**Eight-channel electronic pipette, 30 to 300 µL: product brief**

**Who and why**
- Laboratory staff who fill 96-well plates all day. Eight wells at a time, with the volume set electronically, spares the thumb and gives the same result from every user.

**What it must do**
- Fill eight wells at 9 mm pitch, 30 to 300 µL, set in steps of 1 µL, and expel the last drop.
- Meet ISO 8655-2.
- Work in either hand and hang from the index finger between strokes.
- Let the head turn through a full circle and stay where it is put: 50 to 200 N mm.

**Tips (existing, disposable)**
- 300 µL, 51.5 mm long; bore 5.2 mm at the mouth, narrowing 0.07 mm per mm; collar 6.7 mm outside.
- Eight load from a rack with at most 80 N in all.
- One thumb stroke of at most 8 mm and 35 N strips all eight.

**Size and mass**
- At most 290 mm long with tips, 110 mm wide and 200 g.

**Power**
- Rechargeable, at least 500 full fill-and-dispense cycles a charge.
- Charges at 5 V from a USB micro-B plug, or on our stand, which has two sprung pins 8 mm apart.

**Cleaning**
- The head comes off without tools and is autoclaved at 121 °C for 20 minutes. The handle is not.
- The outside is wiped with 70% ethanol.

**Volume and cost**
- 10,000 a year.
- A middle-priced instrument: cost matters, but not ahead of accuracy.

**Maker**
- A laboratory instrument firm with its own assembly and calibration room. Its suppliers cover machining, sheet metal, casting, cold heading, plastics and rubber moulding, printing, springs, circuit boards and catalogue parts.

## Design

**What the brief fixes first**

Eight channels at 9 mm span 63 mm between the outer axes. The autoclave splits the product in two: pistons, seals and cones go to 121 °C, while motor, cell and electronics must stay behind. A motor in the head would shorten the drive, but it would have to survive steam. So the motor sits in the handle and only a push crosses the joint.

**Bore against stroke**

All eight pistons move together. A 5 mm bore has 19.6 mm² of area, so 15.3 mm of stroke displaces 300 µL. I add 2.2 mm (43 µL) to blow out the last drop and 0.5 mm spare at each end: 18.5 mm of screw travel.

A 4 mm bore needs 23.9 mm. The extra 8.6 mm counts three times along the axis, in cylinder, pushbar room and screw channel. The pipette grows from 259 to about 285 mm, and each cycle costs over half as many steps again. A 6 mm bore with the same 1 mm wall and a spring round it is about 9.5 mm across, which does not fit a 9 mm pitch. So 5 mm it is.

**The drive**

A DC gearmotor would need position feedback. A bought stepper linear actuator, 15 mm across, moves in steps of 0.025 mm, which the electronics count. One step is 0.49 µL, so any whole microlitre is within 0.25 µL of a step. An acetal flag on the screw runs in a channel of the frame, which stops the screw from turning, and carries a magnet for the home sensor.

The screw only presses on the pushrod, so the head lifts away without unhooking anything. A return spring in the neck keeps the two together and takes up backlash. It gives about 6.1 N at the top and 10.8 N at the bottom. I estimate that eight greased seals drag 1.3 N together, and 3.6 N if they run dry. The actuator then meets 12 to 14.4 N against its rated 20 N.

**Keeping eight pistons level**

The pushbar runs on two 2.5 mm stainless shafts outside the pistons, 76.6 mm apart. Two close guides would jam, since a moulded bar doesn't hold that spacing to a few hundredths. So one long guide, 20 mm with 0.03 mm of play, keeps the bar square, and a fork on the other shaft only stops rotation. At worst the bar leans 0.03/20. The pushrod sets its height in the middle, so that is 0.047 mm at the outermost pistons, 31.5 mm away.

Piston heads drop into slots from the front, and a sprung steel clip holds them to the slot floors. Each piston ends in a closed silicone cup, 5.3 mm across in the 5 mm bore, so no air can pass along the piston.

**Loading and stripping tips**

The tip's taper takes up its 0.04 mm of press in 0.57 mm of travel, so on rigid cones a tip that sits 0.6 mm low in its rack would leak. Each cylinder therefore has its own spring, 5.3 to 6 N, and gives by 0.7 mm before it meets a rail in the carrier. Seal drag is below 0.5 N a piston, so the cylinder doesn't follow it.

Breaking a tip loose takes about 8.5 N. Eight at once would need 68 N, which the thumb limit rules out. The ejector bar's seats step back by 0.4 mm from the middle pair outwards, so the tips break loose in pairs: 17 N, plus 7 N for springs and friction, plus 5 N for tips still dragging, is 29 N. The thumb button pushes a rod, which presses the rim of a round neck sleeve. That works at any angle of the head. Sleeve, case and bar slide down 6 mm together.

**A neck that turns but doesn't undo**

A bayonet on the head itself would be quicker, but turning the head would undo it. I use an M13 x 1 nut that traps a flange on the neck tube. A rubber ring, 1.2 mm thick in a 1 mm gap, is squeezed between flange and frame and gives an estimated 110 N mm. Because it lies above the flange, its drag goes into the frame and not the nut. The sleeve is splined to the nut and serves as its grip, so no tool is needed.

**Materials and processes**

At 10,000 a year, and 80,000 for pistons, cylinders and seals, moulding pays for its tools.
- Cylinders, pistons, pushrod, pushbar, neck tube and nut are PEI, which stays stiff at 121 °C. Cylinder bores and the pushbar's guide are cored, then reamed parallel.
- The carrier halves are PP-GF30; case, sleeve and ejector bar are PP, which stands steam and alcohol. The case's upper bosses pass the carrier with at least 0.45 mm a side, to allow for shrinkage.
- Seals are compression moulded and parted at the skirt's end, away from the lip.
- The frame is PBT-GF30, since it carries motor, thread and boards.
- The shells are PC-ABS with 2 mm walls. They split left and right, so the finger hook pulls straight out of the mould.
- The clip is stamped, the springs are coiled, and the ejector rod is made in a cold header from stainless wire.

Actuator, concentric encoder for the two knobs, display, 250 mAh cell, guide shafts, rubber ring, magnet, screws and tips are bought.

**Putting it together**

Each piston gets its greased seal, cylinder and spring. The neck is built up with ring, nut, sleeve, springs, pushrod, pushbar and guide shafts, and laid in the carrier. The eight channels drop in from the front; clip, cover, ejector bar and case follow. In the handle, the frame takes actuator, main board and fascia, with four screws through frame and board into the fascia, then rod, top board and cell. The shells close round this core, the knobs press on, and the head is drawn in by turning its sleeve.

**Check against the brief**

- 9 mm pitch, 1 µL steps: met; 0.49 µL a motor step.
- 300 µL: the metering stroke displaces just that. The air cushion stretches a little, so calibration must draw on the 0.5 mm of spare travel; to be tested.
- Last drop: 43 µL of blow-out; to be tested.
- ISO 8655-2: to be tested, after calibration by weighing. The pushbar's lean is the risk: if it flips from one side to the other between draw and dispense, 0.095 mm is 1.9 µL at the outermost channels, which matters most at 30 µL. If weighing shows it, the pushbar's guide must be longer or closer.
- Either hand: met; grip, hook and thumb button are symmetrical. Hanging from the finger: to be tested with hands of several sizes.
- Head through a full circle: met; nothing stops the swivel. Torque 50 to 200 N mm: estimated 110; to be tested. The flange also rubs on the nut's lip, so the test must show that the nut stays tight.
- Tip loading within 80 N: estimated 9 N a tip, 72 N in all; to be tested. This push passes through the friction ring, so the head will give slightly. Tip fit: the cone is 5.24 mm across at the tip's 5.2 mm mouth and has the same taper, so it seats; the seal is to be leak-tested.
- Stripping: 6 mm of travel against 8 mm, met. The 29 N, against 35 N, is an estimate, to be tested. The rod presses 9.3 mm off the axis, so the sleeve could bind; its side loads on nut and carrier have to be worked out for every angle of the head.
- Length 259 mm of 290, width just under 100 mm of 110, mass 157 g of 200: met.
- 500 cycles: the cell holds 3.7 V x 0.25 Ah = 3,330 J, or 6.7 J a cycle. At 1.6 W that is 4.2 s of running for about 1,400 steps, over 330 a second. The actuator's maker must give its force at that rate, where 20 N may not hold. To be tested.
- Charging: the top board carries two studs 8 mm apart, as the stand needs. The shells have the opening for a micro-B plug, but its socket and the charging circuit aren't in the model yet and must be added. The charging itself is to be tested on built boards.
- Head off without tools: met, in six turns. Slower than a bayonet, which I accept.
- Autoclave: every material in the head is rated for 121 °C; fit after repeated cycles is to be tested.
- Ethanol: to be tested. The PC and ABS parts are the doubtful ones, above all the pressed-on ABS knobs; any that crack must change to a resistant plastic such as PBT, or for the window, which must stay clear, Tritan copolyester.
- Cost: not costed; parts, moulds and assembly have to be priced before release.

design.py (build123d, millimetres) builds the pieces and their assembly, and ends with product, the parts list, where each made piece names the folder of its shop programs. Its other words: bodies: what moves as one, the first standing still; joins: how the copies of a body hold; joints: a tree, each at 0 in the pose drawn; holds_by: the pair that keeps a setting, or hand, or load; stops: copies that meet at the end of a range; couples: gears, screws, belts and cables; followers: pushed along until they touch; springs: their two ends; cables: drawn only; order: each copy with the way it comes from, and how far; show: about six seconds of the product at work; stands: false if it is held, hung or bolted down; comes_out: pulls right out; pushed: stays until it is moved on; yearly: how many are made in a year; spec: the ratings, loads, sizes and flows of such a product. Part 1 of 2:

FILE: design.py
"""Eight-channel electronic pipette, 30 to 300 microlitres. It lies face up; y runs from the tips to the knob, and is 0 at the handle's foot."""
from bisect import bisect
from functools import cache
from itertools import accumulate, pairwise
from math import cos, dist, pi, radians, sin, tan
from statistics import fmean

from build123d import *


AXIS_Z = 37
DRAFT, PLAY, LIP = 0.6, 0.1, 1.2
SHUT_OFF = 3  # the draft of faces on which the mould's halves shut
CHANNELS, PITCH = 8, 9  # pitch 9 of a 96-well plate
CHANNEL_X = [PITCH * (i - (CHANNELS - 1) / 2) for i in range(CHANNELS)]
BORE, METER, BLOW_OUT, EJECT, CLICK = 5, 15.3, 2.2, 6, 0.5  # bore x metering stroke is 300 microlitres
SPARE, OVERRUN = 0.5, 0.4  # the screw's spare travel at each end
STROKE = METER + BLOW_OUT + 2 * SPARE
SCREW_D, PILOT_D, SOFT_PILOT_D, CLEAR_D, COUNTERBORE_D, BOSS_D, SEAT_BOSS_D = 1.7, 1.45, 1.3, 2, 3.5, 4.2, 5.7
HEAD_SCREW, HEAD_SEAT, CASE_SCREW, CASE_SEAT, HANDLE_SCREW, HANDLE_SEAT = 6, 1.6, 8, 2, 10, 4.5  # lengths, and seats from the parting

# Channels: tip cone 200, and a tip 200 collar on a tip that holds 300 microlitres
CONE_D, TAPER, CONE_LENGTH, TIP_BORE, TIP_SEAT, TIP_PRESS, COLLAR_D, COLLAR_LENGTH, TIP_LENGTH = 4.75, 0.07, 10, 5.2, 7, 0.04, 6.7, 9, 51.5
CONE_Y, MOUTH_Y, BORE_DEPTH, FLANGE_D, FLANGE, BARREL_D, THROAT_D, CONE_GIVE = -92.8, -54.2, 26, 8.5, 1.5, 7.3, 7.05, 0.7
STEM_D, PISTON_HEAD_D, PISTON_HEAD, BARB_D, BARB_NECK_D, BARB = 3, 4.6, 1.5, 2.8, 2.2, (0.8, 1.7, 2.5)  # barb: end, back and root above the seal's nose
SEAL_Y, SEAL_HEIGHT, LIP_D, LIP_T, LIP_END_D = -61, 4.4, 5.3, 0.55, 4.8

# Pushbar and its guides
PUSHBAR_Y, PUSHBAR_PLATE, PUSHBAR_HEIGHT, PUSHBAR_FRONT, PUSHBAR_BACK = -27.2, 1.6, 6, 2.4, 3.5
PISTON_Y, CLIP_SCREWS = -29.6, [(PITCH * k, -31.4) for k in (-3, -1, 1, 3)]  # every finger lies beside a screw
CLIP_T, CLIP_BEND, CLIP_ANGLE, CLIP_PRELOAD, CLIP_BEND_Y, FINGER_LENGTH, FINGER_WIDTH = 0.2, 0.8, 100, 7, -29.9, 3, 2.4
CLIP_SPINE = (CHANNEL_X[-1] + 2, PUSHBAR_Y - PUSHBAR_HEIGHT - CLIP_BEND_Y, -0.2)  # half length, and edges from the bend
SHAFT_X, SHAFT_Y, SHAFT_D, SHAFT_LENGTH, SHAFT_SEAT = 38.3, -65.3, 2.5, 43, 1.6
GUIDE_D, GUIDE_BORE, GUIDE_TOP, GUIDE_LENGTH, FORK_WIDTH = 4.7, 2.53, -24.6, 20, 2.7
PUSHROD_D, PUSHROD_TOP, PUSHROD_HEAD = 4, 18.3, 1.5

# Carrier and swivel
CARRIER_HALF, CARRIER_TOP, CARRIER_FOOT, CARRIER_DEPTH, CARRIER_WALL, GRIP = 42.2, -21, -69.7, 5.7, 1.3, 0.04
RAIL_Y, CONE_SPRING_Y, FLANGE_Y = PUSHBAR_Y - PUSHBAR_HEIGHT - STROKE - OVERRUN, -56.3, CARRIER_FOOT + CARRIER_WALL + FLANGE
CARRIER_SCREWS = [(side * x, y) for x, y in ((9, -23.8), (SHAFT_X, -67.2)) for side in (-1, 1)]
NECK_D, NECK_BORE, NECK_FLOOR, NECK_TOP, NECK_FLANGE_D, SPIGOT_D = 9.2, 6.8, -21, 17.8, 11.5, (9.7, 9.35)
NECK_FOOT, NECK_FLATS, FLATS_Y = PUSHBAR_Y + OVERRUN, 7.2, (-24.8, -22.8)
COLLAR_Y, THREAD_D, THREAD_PITCH, NUT_D, NUT_TOP, NUT_LIP_Y, NUT_FOOT = -1, 13, 1, 15.8, 5, -3.65, -7.5
RING_BORE, RING_CORD, RING_GAP = 9, 1.2, 1  # the squeezed ring and the neck's flange turn clear of the crests of the nut's thread
SPLINES, SPLINE_WIDTH, SPLINE_R = 6, 1.6, 7.2

# Case, neck sleeve and ejector bar
CASE_TOP, CASE_FOOT, CASE_WALL = -11, -80, 1.6
CASE_SIDE = [(49.8, -14.5), (47.6, -46), (41.6, -78.5)]
CASE_LEAN = [(0, 0), (7, 1), (14, 3)]  # height, and how far the side leans in there
CASE_DEPTH, CROWN_R, CROWN_TILT = 12.8, 400, 2.5
SHIELD, SHIELD_BLEND = [(-9, 30, 0.6), (-27, 30, 0.6), (-43, 27.5, 0.6), (-56, 22.5, 0.45), (-68, 15, 0.15), (-82, 10, 0)], 8  # y, half width, height
CASE_SCREWS = [(side * x, y) for x, y in ((45.5, -21), (SHAFT_X, CARRIER_FOOT - SEAT_BOSS_D / 2)) for side in (-1, 1)]
SLEEVE_D, SLEEVE_TOP, SLEEVE_NECK_D, SLEEVE_LEDGE, SLEEVE_GROOVES = 22.5, -0.4, 18.6, -9, 6
BAR_Y, BAR_HALF, BAR_DEPTH, BAR_ARCH, BAR_WALL, BAR_HOLE_D, BAR_RIM = -85, 38, 5.3, 1, 1.3, 6, (-76.9, -75.5)
BAR_FLOOR, BAR_STEP = 2, 0.4

# Handle. A row: y and z at the front, y and z at the rear, half width, fullness, and draft of the row's plane
HANDLE = [
    (0, 12.7, 0, -11.5, 11.5, 2.1, 1),
    (20, 14, 20, -12.5, 12.2, 2.4, 0),
    (40, 15, 40, -13, 12.8, 2.8, 0),
    (60, 16.2, 60, -14, 13.6, 3.1, 0),
    (80, 16.5, 77, -14.2, 14.2, 3.2, 0),
    (94, 16.5, 86, -14.2, 14.3, 3.2, 0),
    (104, 16.5, 90, -14.5, 14.3, 3.3, 0),
    (108.5, 16.5, 91.5, -15, 14.3, 3.6, 0),
    (108.5, 11, 92.5, -16, 14.3, 3.8, 0),
    (108.5, -2, 93, -17.5, 14.2, 3.8, 0),
    (109, -21, 93.5, -21, 13.7, 3.8, 0),
    (104, -28, 93, -25.5, 12, 3.5, 0),
    (98.5, -33.5, 91, -29, 10.7, 3.3, 0),
    (94, -37, 88.5, -32, 9.5, 3.2, -2),
    (91, -37, 88.5, -35, 7.5, 3, -2),
]
WALL, LEDGE, RIB, SECTIONS = 2, 1.05, 1.2, 80
FASCIA_EDGE = [(40, 15), (41, 13), (44, 11.4), (56, 8.8), (72, 5.8), (88, 4.3), (99, 3.8), (102.5, 5), (104.3, 9), (106.3, 16)]
WINDOW_Y, WINDOW_SIZE, WINDOW_SINK, DISPLAY_SIZE, DISPLAY_Z = 72.5, (20, 35), 0.15, (16, 29, 1.6), 11.6
BUTTON = [(12, 20.5, 92.5, 106.6), (17, 18.5, 93.2, 106.5), (21.5, 13, 95.5, 106), (25.8, 5, 99.8, 104.4)]  # z, width, from y, to y
FACET_AT, FACET_SLOPE, BUTTON_WALL = (0, 94, 18), 49, 1.4
SHELL_SCREWS = [(12.5, -8.6), (54, -9), (104, -12)]
CONTACT_X, CONTACT_Z, CONTACT_D, CONTACT_OPENING = 4, -18.7, 1.8, (15, 6.6)
CONTACT = [(0, -1.6), (0.8, -1.5), (1.45, -1.1), (1.7, -0.5), (1.7, 0), (CONTACT_D / 2, 0), (CONTACT_D / 2, 2), (0, 2)]  # radius, y
KNOB_Z, WHEEL_Y, WHEEL_D, WHEEL_HEIGHT, KNOB_Y, KNOB_D, KNOB_HEIGHT = 2.3, 108.9, 18.4, 7, 115.2, 10.4, 6.5

# Inside the handle
ROD_D, ROD_Z, ROD_TOP, ROD_CHAMFER, ROD_SPRING_Y = 2.5, 9.3, 103.1, 0.3, 39.6
STEM_Y, STEM_HALF, SHOE_Y, SHOE_HALF, SHOE_Z = (100.6, 105), 2.2, (104.8, 106.45), 4, (12, 14.1)
FRAME_WALL, FRAME_FLANGE, TUBE_D, DECK_HALF, DECK_T, DECK_RIB_Y = 1.4, 1.8, 12.2, 10, 1.4, 92.4
MOTOR_D, MOTOR_Y, MOTOR_LENGTH, LEAD_D, LEAD_FLAT, FLAG_SIDE, FLAG_GRIP = 15, 20, 16.5, 3, 2.5, 5.4, 3.5
MAGNET, RIB_R, CRUSH = 3, 0.4, 0.1
CRADLE_TOP = MOTOR_Y + MOTOR_LENGTH + FRAME_WALL
FLAG_Y, FLAG_LENGTH = CRADLE_TOP + STROKE, FLAG_GRIP + MAGNET
CELL_SIZE, CELL_LIP, CELL_Y, PAD_SIZE, PAD_T = (20, 25, 6), (2, 3.2), 77.4, (18, 22, 2), 1
BOARD_T, BOARD_Z, BOARD_HALF, BOARD_Y = 1, 4, 9.5, (42.5, 95.5)
BOARD_SCREWS = [(x, y) for y in (46, 93.2) for x in (-6.5, 6.5)]
HEADER_X, HEADER_PITCH, HEADER_PINS, TOP_BOARD_Y, USB_Z = 7, 1.27, (4, 2), 96.5, -28.2  # pins: display, backlight
MOTOR_PLUG, CELL_PLUG, LINK_PLUG, TOP_PLUG = (0, 45), (-6.9, 62.9), (7.2, 83), (0, 7)  # on their boards
TOP_BOARD = [(8.2, -6.8), (8.2, -2.6), (8.8, -2), (10.5, -2), (10.5, 11), (8, 15), (8, 22), (6, -USB_Z)]  # right edge: x, and depth behind the axis
ENCODER_SIDE, ENCODER_HEIGHT, BUSHING_D, WHEEL_SHAFT, KNOB_SHAFT = 9, 5.5, 7, (6, 5.4, 114), (3.5, 3, 120)  # shafts: d, over the flat, end

# Springs: wire, outside, active coils, free length, fitted length
RETURN_SPRING = (0.6, 6.4, 23, 62, PUSHROD_TOP - PUSHROD_HEAD - NECK_FLOOR)
CONE_SPRING = (0.65, 8.5, 3, 15.5, CONE_SPRING_Y - FLANGE_Y)
CASE_SPRING = (0.8, 14.2, 3, 16.5, SLEEVE_LEDGE - CARRIER_TOP)
ROD_SPRING = (0.4, 3.5, 48, 73, STEM_Y[0] - ROD_SPRING_Y)


def across(y):
    """The plane square to the pipette's axis at y, facing the knob."""
    return Plane((0, y, 0), x_dir=(1, 0, 0), z_dir=(0, 1, 0))


def span(u0, u1, v0, v1, radius=0):
    """A rectangle in the open sketch, given by its edges."""
    with Locations(((u0 + u1) / 2, (v0 + v1) / 2)):
        RectangleRounded(u1 - u0, v1 - v0, radius) if radius else Rectangle(u1 - u0, v1 - v0)


def turned(*profile):
    """The solid of a profile of (radius, y) about the pipette's axis."""
    with BuildPart() as part:
        with BuildSketch():
            Polygon(*profile, align=None)
        revolve(axis=Axis.Y)
    return part.part


def round_bar(d, y0, y1):
    return turned((0, y0), (d / 2, y0), (d / 2, y1), (0, y1))


def ribbed_bore(d, over_flat=None):
    """A seat for a shaft, in the open sketch. Three ribs stand into the shaft, and are crushed by it; a flat takes the torque."""
    Circle(d / 2 + 0.03)
    if over_flat:
        with Locations((0, over_flat + 0.03)):
            Rectangle(d, d, mode=Mode.SUBTRACT)
    with PolarLocations(d / 2 + RIB_R - CRUSH, 3, -90):
        Circle(RIB_R, mode=Mode.SUBTRACT)


def screw_holes(plane, places, depth, seat=None, pilot=PILOT_D):
    """Pilot holes from a parting plane, or with a seat, clearance holes and counterbores."""
    with BuildPart() as part:
        with BuildSketch(plane.offset(-1)), Locations(*places):
            Circle((CLEAR_D if seat else pilot) / 2)
        extrude(amount=(seat or depth) + 1, taper=DRAFT)
        if seat:
            with BuildSketch(plane.offset(seat)), Locations(*places):
                Circle(COUNTERBORE_D / 2)
            extrude(amount=15, taper=-DRAFT)
    return part.part


# The head

def make_cylinder():
    """Its spring holds the flange on the carrier's foot, and lets the cone give when a tip is loaded."""
    top, flange = MOUTH_Y - CONE_Y, FLANGE_Y - CONE_Y
    with BuildPart() as part:
        add(turned((0, 0), (CONE_D / 2, 0), ((CONE_D + TAPER * CONE_LENGTH) / 2, CONE_LENGTH), (BARREL_D / 2 - 0.13, CONE_LENGTH + 0.6), (BARREL_D / 2, flange - FLANGE),
                   (FLANGE_D / 2, flange - FLANGE), (FLANGE_D / 2, flange), (THROAT_D / 2, flange), (THROAT_D / 2 - 0.12, top), (0, top)))
        add(turned((0, 0), (1.3, 0), (1.15, top - BORE_DEPTH - 1.3), (BORE / 2, top - BORE_DEPTH), (BORE / 2, top - 1), (BORE / 2 + 0.25, top), (0, top)), mode=Mode.SUBTRACT)
    return part.part


def make_piston():
    """A collar centres it in the bore; the seal snaps over the barb at its end."""
    head, stem, collar = PISTON_HEAD_D / 2, STEM_D / 2, SEAL_Y - PISTON_Y + SEAL_HEIGHT + 0.4
    end, back, root = (SEAL_Y - PISTON_Y + y for y in BARB)
    with BuildPart() as part:
        add(turned((0, 0), (head - 0.3, 0), (head, -0.3), (head, -PISTON_HEAD), (stem, -PISTON_HEAD),
                   (stem, collar + 1.5), (BORE / 2 - PLAY, collar + 0.8), (BORE / 2 - PLAY, collar), (stem, collar), (stem, root),
                   (BARB_NECK_D / 2, root), (BARB_NECK_D / 2, back), (BARB_D / 2, back), (BARB_D / 2, end + 0.3), (BARB_NECK_D / 2, end), (0, end)))
    return part.part


def make_seal():
    """A closed cup, so that no air passes between it and the piston. Its thin skirt (60 Shore A) presses on the bore with 1 N, and runs in PFPE grease."""
    (end, back, root), lip, neck, barb = BARB, LIP_D / 2, (BARB_NECK_D - PLAY) / 2, (BARB_D - PLAY) / 2
    with BuildPart() as part:
        add(turned((0, 0), (1.5, 0), (1.95, 0.5), (STEM_D / 2 + 0.05 + LIP_T, root), (lip, SEAL_HEIGHT - 0.5), (lip, SEAL_HEIGHT - 0.25), (LIP_END_D / 2, SEAL_HEIGHT),
                   (lip - LIP_T, SEAL_HEIGHT), (lip - LIP_T, SEAL_HEIGHT - 0.5), (STEM_D / 2 + 0.05, root),
                   (neck, root), (neck, back), (barb, back), (barb, end + 0.3), (neck, end), (0, end)))
    return part.part


def make_pushbar():
    """Its long guide runs greased on the left shaft and keeps it square; a fork on the right shaft keeps it from turning."""
    foot, roof, floor = PUSHBAR_Y - PUSHBAR_HEIGHT, PUSHBAR_Y - PUSHBAR_PLATE, PISTON_Y - PISTON_HEAD
    with BuildPart() as part:
        for depth, taper in ((PUSHBAR_FRONT, 0), (-PUSHBAR_BACK, DRAFT)):
            with BuildSketch():
                span(-SHAFT_X, SHAFT_X + 1.5, foot, PUSHBAR_Y)
            extrude(amount=depth, taper=taper)
        with Locations((-SHAFT_X, 0)):
            add(round_bar(GUIDE_D, GUIDE_TOP - GUIDE_LENGTH, GUIDE_TOP))
            add(round_bar(GUIDE_BORE, GUIDE_TOP - GUIDE_LENGTH, GUIDE_TOP), mode=Mode.SUBTRACT)
        with BuildSketch(across(foot)), Locations((SHAFT_X + 1, 0)):
            SlotCenterToCenter(3, FORK_WIDTH)
        extrude(amount=PUSHBAR_HEIGHT, mode=Mode.SUBTRACT)
        with BuildSketch(Plane.XY.offset(-PUSHBAR_FRONT)):  # chambers for the piston heads
            span(CHANNEL_X[0] - 2.5, CHANNEL_X[-1] + 2.5, floor, roof)
            with Locations(*CLIP_SCREWS):
                Rectangle(3.8, 2 * PUSHBAR_HEIGHT, mode=Mode.SUBTRACT)
        extrude(amount=8, taper=-DRAFT, mode=Mode.SUBTRACT)
        with BuildSketch(across(foot - 0.1)), Locations(*[(x, -3) for x in CHANNEL_X]):
            SlotCenterToCenter(6, STEM_D + 0.25, rotation=90)
        extrude(amount=2.7, mode=Mode.SUBTRACT)
        add([round_bar(CLEAR_D, floor, PUSHBAR_Y), round_bar(COUNTERBORE_D, foot, roof)], mode=Mode.SUBTRACT)  # for the pushrod's screw
        add(screw_holes(Plane.XY.rotated((0, 180, 0)).offset(-PUSHBAR_FRONT), CLIP_SCREWS, 7), mode=Mode.SUBTRACT)
    return part.part


def make_piston_clip():
    """Closes the pushbar's slots; a finger presses on each piston head. Its origin is where the bend begins."""
    half, foot, root = CLIP_SPINE
    with BuildPart() as part:
        with BuildSketch():
            span(-half, half, foot, root)
            for x in CHANNEL_X:
                span(x - FINGER_WIDTH / 2, x + FINGER_WIDTH / 2, root, 0)
            with Locations(*[(x, y - CLIP_BEND_Y) for x, y in CLIP_SCREWS]):
                Circle(SCREW_D / 2 + PLAY, mode=Mode.SUBTRACT)
        extrude(amount=CLIP_T)
        with BuildSketch(*[Plane.YZ.offset(x) for x in CHANNEL_X]):
            with BuildLine():
                bend = CenterArc((0, -CLIP_BEND), CLIP_BEND + CLIP_T / 2, 90, -CLIP_ANGLE)
                Line(bend @ 1, bend @ 1 + (bend % 1) * FINGER_LENGTH)
            trace(line_width=CLIP_T)
        extrude(amount=FINGER_WIDTH / 2, both=True)
    return part.part


def make_pushrod():
    """Screwed to the pushbar, so that no motion is lost between them."""
    under = PUSHROD_TOP - PUSHROD_HEAD
    with BuildPart() as part:
        add(round_bar(PUSHROD_D, PUSHBAR_Y, under))
        add(round_bar(RETURN_SPRING[1], under, PUSHROD_TOP))
        add(screw_holes(across(PUSHBAR_Y), [(0, 0)], HEAD_SCREW - PUSHBAR_PLATE + 0.8), mode=Mode.SUBTRACT)
    return part.part


def make_neck_tube():
    """Its flange rests on the nut's lip. The friction ring lies above the flange, so that its drag goes into the frame and not into the nut."""
    hole = PUSHROD_D / 2 + 0.25
    with BuildPart() as part:
        add(round_bar(NECK_D, NECK_FOOT, COLLAR_Y))
        add(turned((0, COLLAR_Y), (SPIGOT_D[0] / 2, COLLAR_Y), (SPIGOT_D[1] / 2, NECK_TOP), (0, NECK_TOP)))  # the pushrod's head never leaves it
        add(round_bar(NECK_FLANGE_D, NUT_LIP_Y, COLLAR_Y - RING_GAP))
        with BuildSketch(across(FLATS_Y[0])):  # two flats key it in the carrier
            Circle(NECK_D)
            Rectangle(NECK_FLATS, 2 * NECK_D, mode=Mode.SUBTRACT)
        extrude(amount=FLATS_Y[1] - FLATS_Y[0], mode=Mode.SUBTRACT)
        add(turned((0, NECK_FOOT), (hole + 0.06, NECK_FOOT), (hole, NECK_FLOOR), (NECK_BORE / 2 - 0.1, NECK_FLOOR),
                   (NECK_BORE / 2 + 0.25, NECK_TOP), (0, NECK_TOP)), mode=Mode.SUBTRACT)
    return part.part


def make_coupling_nut():
    """The neck sleeve slides in its splines, and is its grip."""
    lip, skirt = NUT_LIP_Y - 1.5, THREAD_D / 2 - 0.5
    with BuildPart() as part:
        add(turned((skirt, NUT_FOOT), (NUT_D / 2 - 0.12, NUT_FOOT), (NUT_D / 2, NUT_TOP), (THREAD_D / 2, NUT_TOP),
                   (THREAD_D / 2, NUT_LIP_Y), (NECK_D / 2 + 0.15, NUT_LIP_Y), (NECK_D / 2 + 0.15, lip), (skirt - 0.05, lip)))
        with BuildSketch(across(NUT_FOOT)), PolarLocations(SPLINE_R - 0.15, SPLINES):
            Rectangle(2, SPLINE_WIDTH + 0.3, align=(Align.MIN, Align.CENTER))
        extrude(amount=SLEEVE_TOP + 0.2 - NUT_FOOT, taper=DRAFT, mode=Mode.SUBTRACT)
    return part.part


def carrier_outline(side=0, end=0):
    half, foot, top = CARRIER_HALF - side, CARRIER_FOOT + end, CARRIER_TOP - end
    edge = [(half - 1.2, foot), (half, foot + 8), (half, top)]
    with BuildSketch() as sketch:
        Polygon(*edge, *[(-x, y) for x, y in reversed(edge)], align=None)
        fillet(sketch.vertices(), 2.5)
    return sketch.sketch


def carrier_half(seat=None):
    """The halves close on the neck tube and the guide shafts, and grip them."""
    inner, room, rail = CARRIER_HALF - 1.1, CARRIER_DEPTH - CARRIER_WALL, SHAFT_X - GUIDE_D / 2 - 0.2
    with BuildPart() as part:
        extrude(carrier_outline(), amount=CARRIER_DEPTH, taper=DRAFT)
        fillet(part.edges().group_by(Axis.Z)[-1], 1.5)
        with BuildSketch():
            span(-inner, inner, SHAFT_Y + SHAFT_SEAT, CARRIER_TOP - CARRIER_WALL, 1)
            span(-rail - 0.3, rail + 0.3, CARRIER_FOOT + CARRIER_WALL, SHAFT_Y + SHAFT_SEAT)
            with Locations(*[(x, SHAFT_Y + SHAFT_LENGTH) for x in (-SHAFT_X, SHAFT_X)]):
                Rectangle(8, 2 * SHAFT_SEAT, mode=Mode.SUBTRACT)
            with Locations((0, CARRIER_SCREWS[0][1])):
                SlotCenterToCenter(2 * CARRIER_SCREWS[1][0], SEAT_BOSS_D, mode=Mode.SUBTRACT)
                Rectangle(2 * CARRIER_SCREWS[1][0] + SEAT_BOSS_D, 2, align=(Align.CENTER, Align.MIN), mode=Mode.SUBTRACT)
        extrude(amount=room, taper=DRAFT, mode=Mode.SUBTRACT)
        floor = part.edges().filter_by_position(Axis.Z, room - PLAY, room + PLAY)
        fillet(floor.filter_by_position(Axis.Y, SHAFT_Y, CARRIER_TOP), CARRIER_WALL / 2)  # the foot stays square for the cylinders' flanges
        with BuildSketch():  # one rail stops pushbar and cylinders, the other seats the cone springs
            span(-rail, rail, MOUTH_Y + CONE_GIVE + 0.04, RAIL_Y - 0.04)
            span(-rail, rail, CONE_SPRING_Y, CONE_SPRING_Y + CARRIER_WALL)
        extrude(amount=room, taper=-DRAFT)
        add(split(round_bar(2 * CARRIER_DEPTH + 0.6, CARRIER_TOP - CARRIER_WALL + 0.1, CARRIER_TOP + 5), Plane.XY, mode=Mode.PRIVATE))
        add([round_bar(NECK_D - GRIP, FLATS_Y[1] - 0.05, 0), round_bar(NECK_D - GRIP, PUSHBAR_Y, FLATS_Y[0] + 0.05)], mode=Mode.SUBTRACT)
        with BuildSketch(across(FLATS_Y[0])):
            Circle((NECK_D - GRIP) / 2)
            Rectangle(NECK_FLATS + PLAY, 2 * NECK_D, mode=Mode.INTERSECT)
        extrude(amount=FLATS_Y[1] - FLATS_Y[0], mode=Mode.SUBTRACT)
        with Locations(*[(x, 0) for x in CHANNEL_X]):
            add(round_bar(STEM_D + 0.6, MOUTH_Y, RAIL_Y + 1), mode=Mode.SUBTRACT)
            add(round_bar(THROAT_D - 0.05, CONE_SPRING_Y - 1, MOUTH_Y), mode=Mode.SUBTRACT)
            add(round_bar(BARREL_D + PLAY, CARRIER_FOOT - 1, FLANGE_Y), mode=Mode.SUBTRACT)
        with Locations((-SHAFT_X, 0), (SHAFT_X, 0)):
            add(round_bar(SHAFT_D - GRIP, SHAFT_Y - PLAY, SHAFT_Y + SHAFT_LENGTH + PLAY), mode=Mode.SUBTRACT)
        add(screw_holes(Plane.XY, CARRIER_SCREWS, CARRIER_DEPTH + 1, seat), mode=Mode.SUBTRACT)
    return part.part


def make_carrier():
    return carrier_half(HEAD_SEAT)


def make_carrier_cover():
    return carrier_half()


def case_outline(inset, z=0, lean=0):
    end = inset + z * tan(radians(1))
    (x0, y0), (x1, y1), (x2, y2) = CASE_SIDE
    top, waist, foot = (x0 - inset - lean, y0 - end), (x1 - inset - lean, y1), (x2 - inset - lean + 0.25 * end, y2 + end)
    with BuildSketch(Plane.XY.offset(z)) as sketch:
        with BuildLine():
            ThreePointArc((-top[0], top[1]), (0, CASE_TOP - end), top)
            side = ThreePointArc(top, waist, foot)
            ThreePointArc(foot, (0, CASE_FOOT + end), (-foot[0], foot[1]))
            mirror(side, Plane.YZ)
        make_face()
        fillet(sketch.vertices(), 2.6 - inset)
    return sketch.sketch


def crown(inset):
    """All that lies under the case's face, which is arched across and swells into a shield."""
    rows = []
    for y, half, height in SHIELD:
        top = CASE_DEPTH - inset + (y - CASE_TOP) * tan(radians(CROWN_TILT))
        side = [(0, 1), *((k / 4 * (half - SHIELD_BLEND / 2), 1) for k in range(1, 5)), (half, 0.5),
                *((half + SHIELD_BLEND / 2 + k / 4 * (48 - half), 0) for k in range(5))]
        points = [(x, y, top - x * x / (2 * CROWN_R) + share * height) for x, share in side]
        rows.append(Wire(Edge.make_spline([(-x, y, z) for x, y, z in points[:0:-1]] + points, parameters=list(range(2 * len(side) - 1)))))
    return Solid.extrude(Shell.make_loft(rows).face(), (0, 0, -20))


@cache
def case_body(inset=0):
    """Half of the crowned case, solid; with inset, the room in it."""
    with BuildPart() as part:
        loft([case_outline(inset, z, lean) for z, lean in CASE_LEAN])
        add(crown(inset), mode=Mode.INTERSECT)
        fillet(part.faces().sort_by(Axis.Z)[-1].edges(), 2.1 - inset)
    return part.part


def bar_section(inset=0):
    """The ejector bar seen from the tips; its ends are arched like the case's sides."""
    half, depth = BAR_HALF - inset, BAR_DEPTH - inset
    with BuildSketch() as sketch:
        with BuildLine():
            end = ThreePointArc((half - BAR_ARCH, -depth), (half, 0), (half - BAR_ARCH, depth))
            mirror(end, Plane.YZ)
            for y in (-depth, depth):
                Line((BAR_ARCH - half, y), (half - BAR_ARCH, y))
        make_face()
        fillet(sketch.vertices(), 1.2 - inset / 2)
    return sketch.sketch


def case_openings():
    """For the neck sleeve and the ejector bar."""
    with BuildPart() as part:
        add(round_bar(SLEEVE_NECK_D + 2 * PLAY, CASE_TOP - 4, CASE_TOP + 2))
        with BuildSketch(across(CASE_FOOT - 1)):
            add(bar_section(-PLAY))
        extrude(amount=BAR_RIM[0] + 1.5 - CASE_FOOT)
    return part.part


def case_half(seat=None):
    with BuildPart() as inside:
        with BuildSketch(), Locations(*CASE_SCREWS):
            Circle((SEAT_BOSS_D if seat else BOSS_D) / 2)
        with BuildSketch():  # webs tie the bosses to the side walls
            for x, y in CASE_SCREWS:
                span(min(x, 1.2 * x), max(x, 1.2 * x), y - 0.5, y + 0.5)
        extrude(amount=CASE_DEPTH, taper=-DRAFT)
        with BuildSketch(Plane.XY.offset(CARRIER_DEPTH + 0.15)):  # runners on the carrier
            with Locations((-24, -42), (24, -42)):
                Rectangle(1, 38)
        with BuildSketch(Plane.XY.offset(BAR_DEPTH - 1)):  # the bar's rim lies between a long rib and four short ones
            span(-28, 28, BAR_RIM[1] + PLAY, BAR_RIM[1] + 1.2)
        with BuildSketch(Plane.XY.offset(BAR_DEPTH)):
            for x in (-27, -9, 9, 27):
                span(x - 0.5, x + 0.5, CASE_FOOT, BAR_RIM[0] - PLAY)
        extrude(amount=8, taper=-DRAFT)
        add(screw_holes(Plane.XY, CASE_SCREWS, CASE_DEPTH, pilot=SOFT_PILOT_D), mode=Mode.SUBTRACT)
        add(case_body(CASE_WALL / 2), mode=Mode.INTERSECT)
    with BuildPart() as part:
        add(case_body())
        add(case_body(CASE_WALL), mode=Mode.SUBTRACT)
        add(inside.part)
        with BuildSketch() as lip:  # the back's lip enters a rebate in the front
            add(case_outline(0.85 if seat else 0.75))
            add(case_outline(CASE_WALL if seat else 2), mode=Mode.SUBTRACT)
            with Locations((0, -44.5)):
                Rectangle(110, 37 if seat else 38, mode=Mode.INTERSECT)
        extrude(amount=-LIP) if seat else extrude(amount=LIP + PLAY, mode=Mode.SUBTRACT)
        add(case_openings(), mode=Mode.SUBTRACT)
        if seat:
            add(screw_holes(Plane.XY, CASE_SCREWS, CASE_DEPTH, seat), mode=Mode.SUBTRACT)
    return part.part


def make_case_back():
    return case_half(CASE_SEAT)


def make_case_front():
    return case_half()


def make_neck_sleeve():
    """It slides with the case to strip the tips. It also turns in the case, and its splines then turn the coupling nut."""
    r, neck, foot, groove = SLEEVE_D / 2, SLEEVE_NECK_D / 2, CARRIER_TOP + EJECT, CASE_TOP - CASE_WALL - 0.3
    bore, floor = NUT_D / 2 + 0.05, NUT_FOOT - 0.3
    with BuildPart() as part:
        add(turned((bore + 0.08, SLEEVE_TOP), (r - 0.4, SLEEVE_TOP), (r - 0.1, SLEEVE_TOP - 0.3), (r, CASE_TOP), (neck, CASE_TOP), (neck, groove),
                   (neck + 1.2, groove), (neck + 1.2, foot), (7.7, foot), (7.5, SLEEVE_LEDGE), (5, SLEEVE_LEDGE), (5, floor), (bore, floor)))
        with BuildSketch(across(floor)), PolarLocations(SPLINE_R, SPLINES):
            Rectangle(2, SPLINE_WIDTH, align=(Align.MIN, Align.CENTER))
        extrude(amount=SLEEVE_TOP - floor, taper=DRAFT)
        with BuildSketch(across(0)), PolarLocations(r + 0.3, SLEEVE_GROOVES):
            Circle(0.9)
        extrude(amount=CASE_TOP, taper=2.5, mode=Mode.SUBTRACT)
    return part.part


def make_ejector_bar():
    """Its seats step back from the middle, so that the tips leave two at a time."""
    with BuildPart() as part:
        with BuildSketch(across(BAR_RIM[1])):
            add(bar_section())
        extrude(amount=BAR_Y - BAR_RIM[1], taper=DRAFT)
        fillet(part.edges().group_by(Axis.Y)[0], 0.8)
        with BuildSketch(across(BAR_RIM[0])):
            Rectangle(56, 2 * BAR_DEPTH + 2.6)
        extrude(amount=BAR_RIM[1] - BAR_RIM[0])
        with BuildSketch(across(BAR_RIM[1])):
            add(bar_section(BAR_WALL))
        extrude(amount=BAR_Y + BAR_FLOOR - BAR_RIM[1], taper=DRAFT, mode=Mode.SUBTRACT)
        for x in CHANNEL_X:
            with Locations((x, 0)):
                add(round_bar(BAR_HOLE_D, BAR_Y, BAR_RIM[0]), mode=Mode.SUBTRACT)
                add(round_bar(COLLAR_D + 0.6, BAR_Y - 1, BAR_Y + BAR_STEP * (abs(x) // PITCH)), mode=Mode.SUBTRACT)
    return part.part


# The handle

def handle_ring(before, row, after, inset):
    """Points round one row of the handle, set in by inset; y and z stand as one complex number."""
    ways = [(way := complex(*after[k:k + 2]) - complex(*before[k:k + 2])) / abs(way) for k in (0, 2)]
    front, rear = complex(*row[:2]) - 1j * inset * ways[0], complex(*row[2:4]) + 1j * inset * ways[1]
    half, n, lean = row[4] - inset, row[5], tan(radians(row[6]))
    for k in range(-12, 21):
        c, s = cos(k * pi / 16), sin(k * pi / 16)
        out = (abs(c) ** n + abs(s) ** n) ** (-1 / n)
        x = half * s * out
        side = (front + rear + (front - rear) * c * out) / 2 + x * lean * ways[0]
        yield x, side.real, side.imag


@cache
def handle_body(inset=0):
    """Grip and hook as one smooth solid; with inset, the room in it."""
    rows = HANDLE
    for _ in range(6):  # rounds the corners between the rows
        rows = [rows[0], *([u + (v - u) * t for u, v in zip(a, b)] for a, b in pairwise(rows) for t in (0.25, 0.75)), rows[-1]]
    rings = [list(handle_ring(*three, inset)) for three in zip([rows[0], *rows], rows, [*rows[1:], rows[-1]])]
    run = [0, *accumulate(fmean(map(dist, a, b)) for a, b in pairwise(rings))]
    even = [rings[bisect(run, inset + (run[-1] - 2.3 * inset) * k / SECTIONS + 1e-6) - 1] for k in range(SECTIONS + 1)]
    skin = Face.make_surface_from_array_of_points(even, tol=0.02, min_deg=3)
    return Solid(Shell([skin, *(Face(Wire([edge])) for edge in skin.edges() if edge.is_closed)]))


def fascia_region(gap=0):
    """What the fascia takes of the handle, less a gap."""
    sections = []
    for x in (-26, 0, 26):
        inset = gap + abs(x) * tan(radians(1))
        edge = [(y + inset * (1 - 2 * (y - FASCIA_EDGE[0][0]) / 66), z + inset) for y, z in FASCIA_EDGE]
        with BuildSketch(Plane.YZ.offset(x)) as sketch:
            with BuildLine():
                Spline(*edge)
                Polyline(edge[-1], (edge[-1][0] + 3.5, 30), (edge[0][0] - 1.5, 30), edge[0])
            make_face()
        sections.append(sketch.sketch)
    return Solid.make_loft([s.wire() for s in sections], ruled=True)


def slab(x0, x1):
    return Solid.make_box(x1 - x0, 200, 200, Plane((x0, -50, -100)))


def shell_openings():
    """For the neck, the knobs, the charging contacts and a USB micro-B plug."""
    socket, side, (width, height) = TOP_BOARD_Y + BOARD_T, Plane.YZ.offset(-2), CONTACT_OPENING
    with BuildPart() as part:
        with BuildSketch(side):  # its edges lean, for the mould's halves to shut on
            span(88, TOP_BOARD_Y, CONTACT_Z - height / 2, CONTACT_Z + height / 2)
        extrude(amount=width / 2 + 2, taper=SHUT_OFF)
        fillet(part.edges().filter_by(Axis.Y).group_by(Axis.X)[-1], 2)
        with BuildSketch(across(-1)):
            Circle(NUT_D / 2 + 0.25)
            span(-1.6, 1.6, -ROD_Z - ROD_D / 2 - 0.2, 0, 0.3)
        extrude(amount=WALL + 1.6)
        with Locations((0, 0, KNOB_Z)):
            add(round_bar(BUSHING_D + 0.2, 104, 110))
        for half, y0, y1, z0, z1, draft in ((5.8, -3.3, 6, -12, -1.3, SHUT_OFF), (4.3, -0.6, 3.3, -3, 1, 1)):  # plug and socket
            with BuildSketch(side):
                span(socket + y0, socket + y1, USB_Z + z0, USB_Z + z1)
            extrude(amount=half + 2, taper=draft)
    return part.part


def shell(seat=None):
    """The shell on the +x side. The one with screw seats has a rebate for the other's lip."""
    side, top_board = Plane.YZ, (TOP_BOARD_Y, TOP_BOARD_Y + BOARD_T)
    with BuildPart() as inside:
        with BuildSketch(side):  # bulkheads round the frame's tube and the motor; one seats the rod's spring
            for y in (NUT_TOP + FRAME_FLANGE + PLAY, MOTOR_Y - FRAME_WALL - RIB - PLAY, MOTOR_Y + MOTOR_LENGTH / 2, ROD_SPRING_Y - RIB):
                span(y, y + RIB, -20, 20)
            span(top_board[0] - 3.2, top_board[1] + 6, -40, USB_Z - 0.2)
            for (y, z), (dy, dz) in zip(SHELL_SCREWS, ((0, -4), (0, -4), (4, 0))):  # screw bosses run into the nearest wall
                SlotCenterPoint((y + dy, z + dz), (y, z), SEAT_BOSS_D if seat else BOSS_D)
        ribs = extrude(amount=16, mode=Mode.PRIVATE).solids()
        add([rib.draft(rib.faces() - rib.faces().filter_by(side), side, -DRAFT) for rib in ribs])
        with BuildSketch(side.offset(9)):  # a slot for the top board, whose end takes the push of the plug
            span(top_board[0] - RIB - PLAY, top_board[1] + RIB + PLAY, -8, PLAY + RIB - TOP_BOARD[3][1])
            with Locations((fmean(top_board), PLAY - TOP_BOARD[3][1] - 6)):
                Rectangle(BOARD_T + 2 * PLAY, 12, mode=Mode.SUBTRACT)
            span(DECK_RIB_Y, DECK_RIB_Y + RIB, -3, 3)  # holds the deck's end, clear of the cell
        with BuildSketch(side.offset(6.6)):  # backs it beside the contacts
            span(top_board[1] + PLAY, top_board[1] + RIB + PLAY, CONTACT_Z - 2, CONTACT_Z + 4)
        extrude(amount=8, taper=-DRAFT)
        add(round_bar(TUBE_D + PLAY, 0, MOTOR_Y), mode=Mode.SUBTRACT)
        add(round_bar(MOTOR_D + PLAY, MOTOR_Y, CRADLE_TOP), mode=Mode.SUBTRACT)
        with BuildSketch(across(MOTOR_Y)):
            cradle_section(MOTOR_D / 2 + FRAME_WALL + 0.06, 2.9)
            span(-2.5, 2.5, -ROD_Z - 1.5, 0, 0.5)
        extrude(amount=MOTOR_LENGTH, mode=Mode.SUBTRACT)
        with BuildSketch(side):
            span(CRADLE_TOP, DECK_RIB_Y + RIB + 0.5, -DECK_T / 2 - 0.16, DECK_T / 2 + 0.16)
        extrude(amount=DECK_HALF + PLAY, taper=DRAFT, mode=Mode.SUBTRACT)
        with BuildSketch(side):  # passes the flag's channel and the motor's leads
            span(CRADLE_TOP, CRADLE_TOP + 5, -FLAG_SIDE / 2 - FRAME_WALL - 0.5, ROD_Z - 2.5)
        extrude(amount=FLAG_SIDE / 2 + FRAME_WALL + 0.5, taper=DRAFT, mode=Mode.SUBTRACT)
    with BuildPart() as part:
        add(handle_body() & slab(0 if seat else -LIP, 20))
        add(handle_body(WALL), mode=Mode.SUBTRACT)
        add(inside.part & handle_body(WALL - 0.5))
        if seat:
            add((slab(-1, LIP + PLAY) & handle_body(LEDGE - PLAY)) - handle_body(WALL + PLAY), mode=Mode.SUBTRACT)
        else:
            add(slab(-2 * LIP, 0) - (handle_body(LEDGE) - handle_body(WALL - 0.2)), mode=Mode.SUBTRACT)
        add(fascia_region(), mode=Mode.SUBTRACT)
        add(shell_openings(), mode=Mode.SUBTRACT)
        with Locations((0, 0, ROD_Z)):
            add(round_bar(ROD_D + 0.3, NUT_TOP, ROD_SPRING_Y + 1), mode=Mode.SUBTRACT)
        add(screw_holes(side, SHELL_SCREWS, HANDLE_SCREW - HANDLE_SEAT + 0.8, seat), mode=Mode.SUBTRACT)
    return part.part


# The shells meet in a seam down the middle, which leaves the hook without an undercut
def make_right_shell():
    return shell()


def make_left_shell():
    return shell(HANDLE_SEAT).mirror(Plane.YZ)


def make_fascia():
    with BuildPart() as recess:
        with BuildSketch(Plane.XY.offset(BOARD_Z)), Locations((0, WINDOW_Y)):
            RectangleRounded(*WINDOW_SIZE, 4)
        extrude(amount=20)
        add(handle_body(LEDGE + WINDOW_SINK), mode=Mode.SUBTRACT)
    with BuildPart() as inside:
        with BuildSketch(Plane.XY.offset(BOARD_Z + BOARD_T)), Locations(*BOARD_SCREWS):
            Circle(BOSS_D / 2 - 0.2)
        extrude(amount=12, taper=-1.2)
        add(screw_holes(Plane.XY.offset(BOARD_Z + BOARD_T), BOARD_SCREWS, 12), mode=Mode.SUBTRACT)
        add(handle_body(WALL - 0.5), mode=Mode.INTERSECT)
    with BuildPart() as part:
        add(handle_body())
        add(fascia_region(PLAY), mode=Mode.INTERSECT)
        add(handle_body(WALL + WINDOW_SINK), mode=Mode.SUBTRACT)
        add(inside.part)
        add(recess.part, mode=Mode.SUBTRACT)
        with BuildSketch(Plane.XY.offset(ROD_Z)):
            with Locations((0, WINDOW_Y)):
                RectangleRounded(DISPLAY_SIZE[0] + 0.8, DISPLAY_SIZE[1] + 0.8, 1.2)
            span(-STEM_HALF - 0.2, STEM_HALF + 0.2, STEM_Y[0] - EJECT - PLAY, STEM_Y[1] + 5)
        extrude(amount=10, mode=Mode.SUBTRACT)
    return part.part


def make_window():
    """It lies just under the fascia's face, so that the ejector button passes over it without touching."""
    with BuildPart() as part:
        with BuildSketch(Plane.XY.offset(BOARD_Z)), Locations((0, WINDOW_Y)):
            RectangleRounded(WINDOW_SIZE[0] - 2 * PLAY, WINDOW_SIZE[1] - 2 * PLAY, 4)
        extrude(amount=20)
        add(handle_body(WINDOW_SINK), mode=Mode.INTERSECT)
        add(handle_body(LEDGE + WINDOW_SINK), mode=Mode.SUBTRACT)
    return part.part


def button_body(inset=0):
    facet = Plane(FACET_AT).rotated((FACET_SLOPE, 0, 0)).offset(-inset)
    with BuildPart() as part:
        for z, width, y0, y1 in BUTTON[:-1] if inset else BUTTON:
            with BuildSketch(Plane.XY.offset(z + inset / 2 * (z > BUTTON[1][0]))):
                span(1.2 * inset - width / 2, width / 2 - 1.2 * inset, y0 + inset, y1 - 1.3 * inset, 0.42 * (min(width, y1 - y0) - 2.3 * inset))
        loft()
        split(bisect_by=facet, keep=Keep.BOTTOM)
        if not inset:
            fillet(part.faces().filter_by(facet).edges() + part.edges().group_by(Axis.Z)[-1], 1.2)
    return part.part


def button_track(lift=0.15):
    """The fascia's front under the button, straight along its travel."""
    _, front, _, rear, half, n, _ = HANDLE[5]
    with BuildPart() as part:
        with BuildSketch(Plane.XZ.offset(-75)):
            with BuildLine():
                crown = Spline(*[(x, lift + (front + rear + (front - rear) * (1 - abs(x / half) ** n) ** (1 / n)) / 2) for x in range(-12, 13, 2)])
                Polyline(crown @ 1, (12, 0), (-12, 0), crown @ 0)
            make_face()
        extrude(amount=-50)
    return part.part


def make_ejector_button():
    """The thumb's moment goes into the fascia, between the button's toe above it and the shoe beneath it; the rod takes the thrust."""
    with BuildPart() as part:
        add(button_body())
        add(button_body(BUTTON_WALL), mode=Mode.SUBTRACT)
        add(button_track(), mode=Mode.SUBTRACT)
        with BuildSketch(Plane.XY.offset(ROD_Z - STEM_HALF)):
            span(-STEM_HALF + 0.1, STEM_HALF - 0.1, *STEM_Y)
        extrude(amount=BUTTON[2][0] + 1 - ROD_Z + STEM_HALF, taper=-DRAFT)
        with BuildSketch(Plane.XY.offset(SHOE_Z[1])):
            span(-SHOE_HALF, SHOE_HALF, *SHOE_Y)
        extrude(amount=SHOE_Z[0] - SHOE_Z[1], taper=DRAFT)
        with Locations((0, 0, ROD_Z)):
            add(round_bar(ROD_D - 0.03, STEM_Y[0] - 1, ROD_TOP), mode=Mode.SUBTRACT)
    return part.part


def make_ejector_rod():
    with BuildPart() as part:
        add(round_bar(ROD_D, SLEEVE_TOP, ROD_TOP))
        chamfer(part.edges().filter_by(GeomType.CIRCLE), ROD_CHAMFER)
    return part.part


def cradle_section(radius, height):
    """A U that is open to the front, in the open sketch."""
    Circle(radius)
    with Locations((0, -radius)):
        Rectangle(2 * radius, 2 * radius)
    with Locations((0, -height - 10)):
        Rectangle(30, 20, mode=Mode.SUBTRACT)


def make_frame():
    foot, channel = MOTOR_Y - FRAME_WALL, FLAG_SIDE / 2 + 2 * PLAY
    with BuildPart() as part:
        add(turned(((SPIGOT_D[0] + PLAY) / 2, COLLAR_Y), (THREAD_D / 2, COLLAR_Y), (THREAD_D / 2, NUT_TOP), (NUT_D / 2 - 0.1, NUT_TOP), (NUT_D / 2 - 0.1, NUT_TOP + FRAME_FLANGE),
                   (TUBE_D / 2, NUT_TOP + FRAME_FLANGE), (TUBE_D / 2, MOTOR_Y), (0, MOTOR_Y), (0, foot), ((SPIGOT_D[1] + PLAY) / 2, foot)))
        with BuildSketch(across(foot)):
            cradle_section(MOTOR_D / 2 + FRAME_WALL, 2.8)
        extrude(amount=CRADLE_TOP - foot)
        with BuildSketch(Plane.XY.offset(-DECK_T / 2)):
            span(-DECK_HALF, DECK_HALF, CRADLE_TOP - FRAME_WALL, BOARD_Y[1] - 0.6, 1)
        extrude(amount=DECK_T)
        with BuildSketch(Plane.XY.offset(-DECK_T / 2)):  # backs the top board under the encoder
            span(-3, 3, BOARD_Y[1] - 0.8, TOP_BOARD_Y)
        extrude(amount=BOARD_Z, taper=DRAFT)
        with BuildSketch(Plane.XY.offset(FLAG_SIDE / 2)):  # the channel keeps the flag from turning
            span(-channel - FRAME_WALL, channel + FRAME_WALL, CRADLE_TOP - 0.5, FLAG_Y + FLAG_LENGTH + FRAME_WALL)
        extrude(amount=-FLAG_SIDE - FRAME_WALL, taper=DRAFT)
        with BuildSketch(Plane.XY.offset(-channel)):
            span(-channel, channel, CRADLE_TOP, FLAG_Y + FLAG_LENGTH)
        extrude(amount=8, taper=-DRAFT, mode=Mode.SUBTRACT)
        with BuildSketch(across(MOTOR_Y - 1)):
            cradle_section(MOTOR_D / 2 + 0.03, 7)
        bed = extrude(amount=MOTOR_LENGTH + 2, mode=Mode.PRIVATE)
        with BuildSketch(Plane.XY.offset(-MOTOR_D / 2 - 0.1)):
            span(-MOTOR_D, MOTOR_D, MOTOR_Y - 0.2, MOTOR_Y + MOTOR_LENGTH)
        add(bed & extrude(amount=MOTOR_D, taper=-DRAFT, mode=Mode.PRIVATE), mode=Mode.SUBTRACT)
        with BuildSketch(Plane.XY), Locations((0, CELL_Y + CELL_SIZE[1] / 2 + 1)):  # guards the cell from the screws
            Rectangle(2 * DECK_HALF - 1, 1)
        extrude(amount=-3.5, taper=1)
        with BuildSketch(across(CRADLE_TOP + 1)), Locations((0, -5)):  # the lead screw drops into this slot
            SlotCenterToCenter(10, LEAD_D + 0.4, rotation=90)
        extrude(amount=PUSHROD_TOP - 0.5 - CRADLE_TOP - 1, mode=Mode.SUBTRACT)
        with BuildSketch(), Locations(*BOARD_SCREWS):
            Circle(BOSS_D / 2)
        extrude(amount=BOARD_Z, taper=DRAFT)
        with BuildSketch(), Locations(*BOARD_SCREWS):
            Circle(CLEAR_D / 2)
        extrude(amount=BOARD_Z, both=True, mode=Mode.SUBTRACT)
    return part.part


def make_screw_flag():
    with BuildPart() as part:
        with BuildSketch(across(0)):
            RectangleRounded(FLAG_SIDE, FLAG_SIDE, 0.8)
        extrude(amount=FLAG_LENGTH, taper=DRAFT)
        with BuildSketch(across(0)):
            ribbed_bore(LEAD_D)
        extrude(amount=FLAG_LENGTH, mode=Mode.SUBTRACT)
        with BuildSketch(across(0)):  # the screw's flat; the magnet fills the rest of the bore
            span(-LEAD_D / 2, LEAD_D / 2, LEAD_FLAT - LEAD_D / 2 + 0.03, LEAD_D / 2 + 0.3)
        extrude(amount=FLAG_GRIP)
    return part.part


def fluted_cone(d, top_d, height, flutes, flute_r, deep):
    with BuildPart() as part:
        add(turned((0, 0), (d / 2, 0), (top_d / 2, height), (0, height)))
        fillet(part.edges().group_by(Axis.Y)[-1], d / 14)
        for y, radius in ((-0.1, d / 2 - deep / 2), (height + 0.1, top_d / 2 - deep)):
            with BuildSketch(across(y)), Locations((radius + flute_r, 0)):
                Circle(flute_r)
        flute = loft(mode=Mode.PRIVATE)
        add([flute.rotate(Axis.Y, 360 * (k + 0.5) / flutes) for k in range(flutes)], mode=Mode.SUBTRACT)
    return part.part


def make_function_wheel():
    d, flat, _ = WHEEL_SHAFT
    recess = KNOB_Y - CLICK - 0.5 - WHEEL_Y
    with BuildPart() as part:
        add(fluted_cone(WHEEL_D, 16, WHEEL_HEIGHT, 8, 2.6, 0.8))
        add(turned((d / 2 + 1.3, 0), (WHEEL_D / 2 - 1.9, 0), (6.3, recess - 1.4), (d / 2 + 1.4, recess - 1.4)), mode=Mode.SUBTRACT)
        add(round_bar(KNOB_D + 0.5, recess, WHEEL_HEIGHT), mode=Mode.SUBTRACT)
        with BuildSketch(across(0)):
            ribbed_bore(d, flat)
        extrude(amount=WHEEL_HEIGHT, mode=Mode.SUBTRACT)
    return part.part


def make_volume_knob():
    d, flat, end = KNOB_SHAFT
    with BuildPart() as part:
        add(fluted_cone(KNOB_D, 8.6, KNOB_HEIGHT, 6, 3, 0.4))
        add(turned((d / 2 + 0.9, 0), (KNOB_D / 2 - 1.3, 0), (3.5, 3), (d / 2 + 1, 3)), mode=Mode.SUBTRACT)
        with BuildSketch(across(0)):
            ribbed_bore(d, flat)
        extrude(amount=end - KNOB_Y, mode=Mode.SUBTRACT)
    return part.part


def make_main_board():
    with BuildPart() as part:
        with BuildSketch():
            span(-BOARD_HALF, BOARD_HALF, *BOARD_Y)
            with Locations(*BOARD_SCREWS):
                Circle(CLEAR_D / 2, mode=Mode.SUBTRACT)
        extrude(amount=BOARD_T)
    return part.part


def make_top_board():
    with BuildPart() as part:
        with BuildSketch():
            Polygon(*TOP_BOARD, *[(-x, y) for x, y in reversed(TOP_BOARD)], align=None)
            with Locations((-CONTACT_X, -CONTACT_Z), (CONTACT_X, -CONTACT_Z)):
                Circle(CONTACT_D / 2 + PLAY, mode=Mode.SUBTRACT)
        extrude(amount=BOARD_T)
    return part.part


def make_charging_contact():
    with BuildPart() as part:
        add(turned(*CONTACT))
    return part.part


def make_cell_pad():
    with BuildPart() as part:
        with BuildSketch():
            RectangleRounded(*PAD_SIZE)
        extrude(amount=PAD_T)
    return part.part


def spring(wire, outer, coils, free, fitted):
    with BuildPart() as part:
        with BuildSketch():
            Circle(outer / 2)
            Circle(outer / 2 - wire, mode=Mode.SUBTRACT)
        extrude(amount=fitted)
    return part.part


def make_return_spring():
    return spring(*RETURN_SPRING)


def make_cone_spring():
    return spring(*CONE_SPRING)


def make_case_spring():
    return spring(*CASE_SPRING)


def make_rod_spring():
    return spring(*ROD_SPRING)


# Bought parts

def make_screw(length):
    with BuildPart() as part:
        with BuildSketch(Plane.XZ):
            Polygon((0, -length), (0.15, -length), (SCREW_D / 2, 1.36 - length), (SCREW_D / 2, 0), (1.6, 0), (1.6, 0.8), (1.1, 1.4), (0, 1.4), align=None)
        revolve()
        with BuildSketch(Plane.XY.offset(0.7)):
            Rectangle(1.8, 0.4)
            Rectangle(0.4, 1.8)
        extrude(amount=1, mode=Mode.SUBTRACT)
    return part.part


def make_pin(d, length):
    with BuildPart() as part:
        Cylinder(d / 2, length, align=(Align.CENTER, Align.CENTER, Align.MIN))
        chamfer(part.edges().filter_by(GeomType.CIRCLE), 0.2)
    return part.part

def make_motor():
    with BuildPart() as part:
        add(round_bar(MOTOR_D, 0, MOTOR_LENGTH))
        with BuildSketch(across(MOTOR_LENGTH)):  # the terminal plate keys it in the cradle
            cradle_section(MOTOR_D / 2, 4.5)
        extrude(amount=-2)
        add(round_bar(LEAD_D + 0.06, 0, MOTOR_LENGTH), mode=Mode.SUBTRACT)
    return part.part


def flatted_shaft(d, flat, start, shoulder, end, bore=0):
    with BuildPart() as part:
        add(round_bar(d, start, end))
        with BuildSketch(across(shoulder)), Locations((0, flat)):
            Rectangle(d, d)
        extrude(amount=end - shoulder, mode=Mode.SUBTRACT)
        if bore:
            add(round_bar(bore, start, end), mode=Mode.SUBTRACT)
    return part.part


def make_encoder():
    with BuildPart() as part:
        with BuildSketch(across(0)):
            Rectangle(ENCODER_SIDE, ENCODER_SIDE)
        extrude(amount=ENCODER_HEIGHT)
        add(round_bar(BUSHING_D, 0, WHEEL_Y - 0.4 - TOP_BOARD_Y - BOARD_T))
        add(round_bar(WHEEL_SHAFT[0] + 0.06, 3, 20), mode=Mode.SUBTRACT)
        add(round_bar(KNOB_SHAFT[0] + 0.06, 1, 20), mode=Mode.SUBTRACT)
    return part.part


def make_display():
    """Its two headers differ in their number of pins, so that it goes into the board one way only."""
    with BuildPart() as part:
        with BuildSketch(Plane.XY.offset(DISPLAY_Z - BOARD_Z - BOARD_T)):
            RectangleRounded(*DISPLAY_SIZE[:2], 1)
        extrude(amount=DISPLAY_SIZE[2])
        with BuildSketch():
            for x, pins in zip((-HEADER_X, HEADER_X), HEADER_PINS):
                with Locations((x, 0)):
                    Rectangle(2, pins * HEADER_PITCH)
        extrude(amount=DISPLAY_Z - BOARD_Z - BOARD_T)
    return part.part


def make_cell():
    width, length, thick = CELL_SIZE
    with BuildPart() as part:
        Box(width, length, thick)
        fillet(part.edges().filter_by(Axis.Y), 1.5)
        with Locations((0, -(length + CELL_LIP[0]) / 2, (CELL_LIP[1] - thick) / 2)):  # its protection circuit faces the motor, away from the screws
            Box(width - 3, *CELL_LIP)
    return part.part


def make_tip():
    """A ring in its thin, ribbed collar seals on the cone; the rest of the bore only steadies it."""
    def bore(y, more=TIP_PRESS):
        return (TIP_BORE + more + TAPER * y) / 2, y
    with BuildPart() as part:
        add(turned(bore(0), (COLLAR_D / 2, 0), (COLLAR_D / 2, -2.5), bore(-3, 0.95), bore(-CONE_LENGTH, 0.95), (2.05, -29.5), (0.6, -TIP_LENGTH), (0.25, -TIP_LENGTH),
                   (1.7, -29.5), bore(-CONE_LENGTH), bore(-6), bore(-5.8, 0), bore(-5.4, 0), bore(-5.2)))
        with BuildSketch(across(-1)), PolarLocations(COLLAR_D / 2 - 0.05, 6):
            Rectangle(0.65, 0.5, align=(Align.MAX, Align.CENTER))
        extrude(amount=1 - COLLAR_LENGTH)
    return part.part


def at(x=0, y=0, z=0):
    return Pos(x, y, z + AXIS_Z)


if __name__ == "__main__":
    upright, behind, from_left = Rot(-90, 0, 0), Rot(0, 180, 0), Rot(0, -90, 0)
    short_screw, case_screw, long_screw, encoder_y = make_screw(HEAD_SCREW), make_screw(CASE_SCREW), make_screw(HANDLE_SCREW), TOP_BOARD_Y + BOARD_T
    tip, cylinder, cone_spring, piston, seal, contact = make_tip(), make_cylinder(), make_cone_spring(), make_piston(), make_seal(), make_charging_contact()
    shaft = make_pin(SHAFT_D, SHAFT_LENGTH)
    assembly = Compound(children=[
        at() * make_right_shell(),  # Right shell-1
        at() * make_left_shell(),  # Left shell-1
        *[at(-HANDLE_SEAT, y, z) * from_left * long_screw for y, z in SHELL_SCREWS],  # Shell screw
        at() * make_fascia(),  # Fascia-1
        at() * make_window(),  # Window-1
        at() * make_frame(),  # Frame-1
        at(0, MOTOR_Y) * make_motor(),  # Motor-1
        at() * flatted_shaft(LEAD_D, LEAD_FLAT, PUSHROD_TOP, FLAG_Y, FLAG_Y + FLAG_GRIP),  # Lead screw-1
        at(0, FLAG_Y) * make_screw_flag(),  # Screw flag-1
        at(0, FLAG_Y + FLAG_GRIP) * upright * make_pin(MAGNET, MAGNET),  # Home magnet-1
        at(0, 0, BOARD_Z) * make_main_board(),  # Main board-1
        *[at(x, y, -DECK_T / 2) * behind * long_screw for x, y in BOARD_SCREWS],  # Board screw
        at(0, WINDOW_Y, BOARD_Z + BOARD_T) * make_display(),  # Display-1
        at(0, CELL_Y, -DECK_T / 2 - PAD_T) * make_cell_pad(),  # Cell pad-1
        at(0, CELL_Y, -DECK_T / 2 - PAD_T - CELL_SIZE[2] / 2) * make_cell(),  # Cell-1
        at(0, TOP_BOARD_Y) * upright * make_top_board(),  # Top board-1
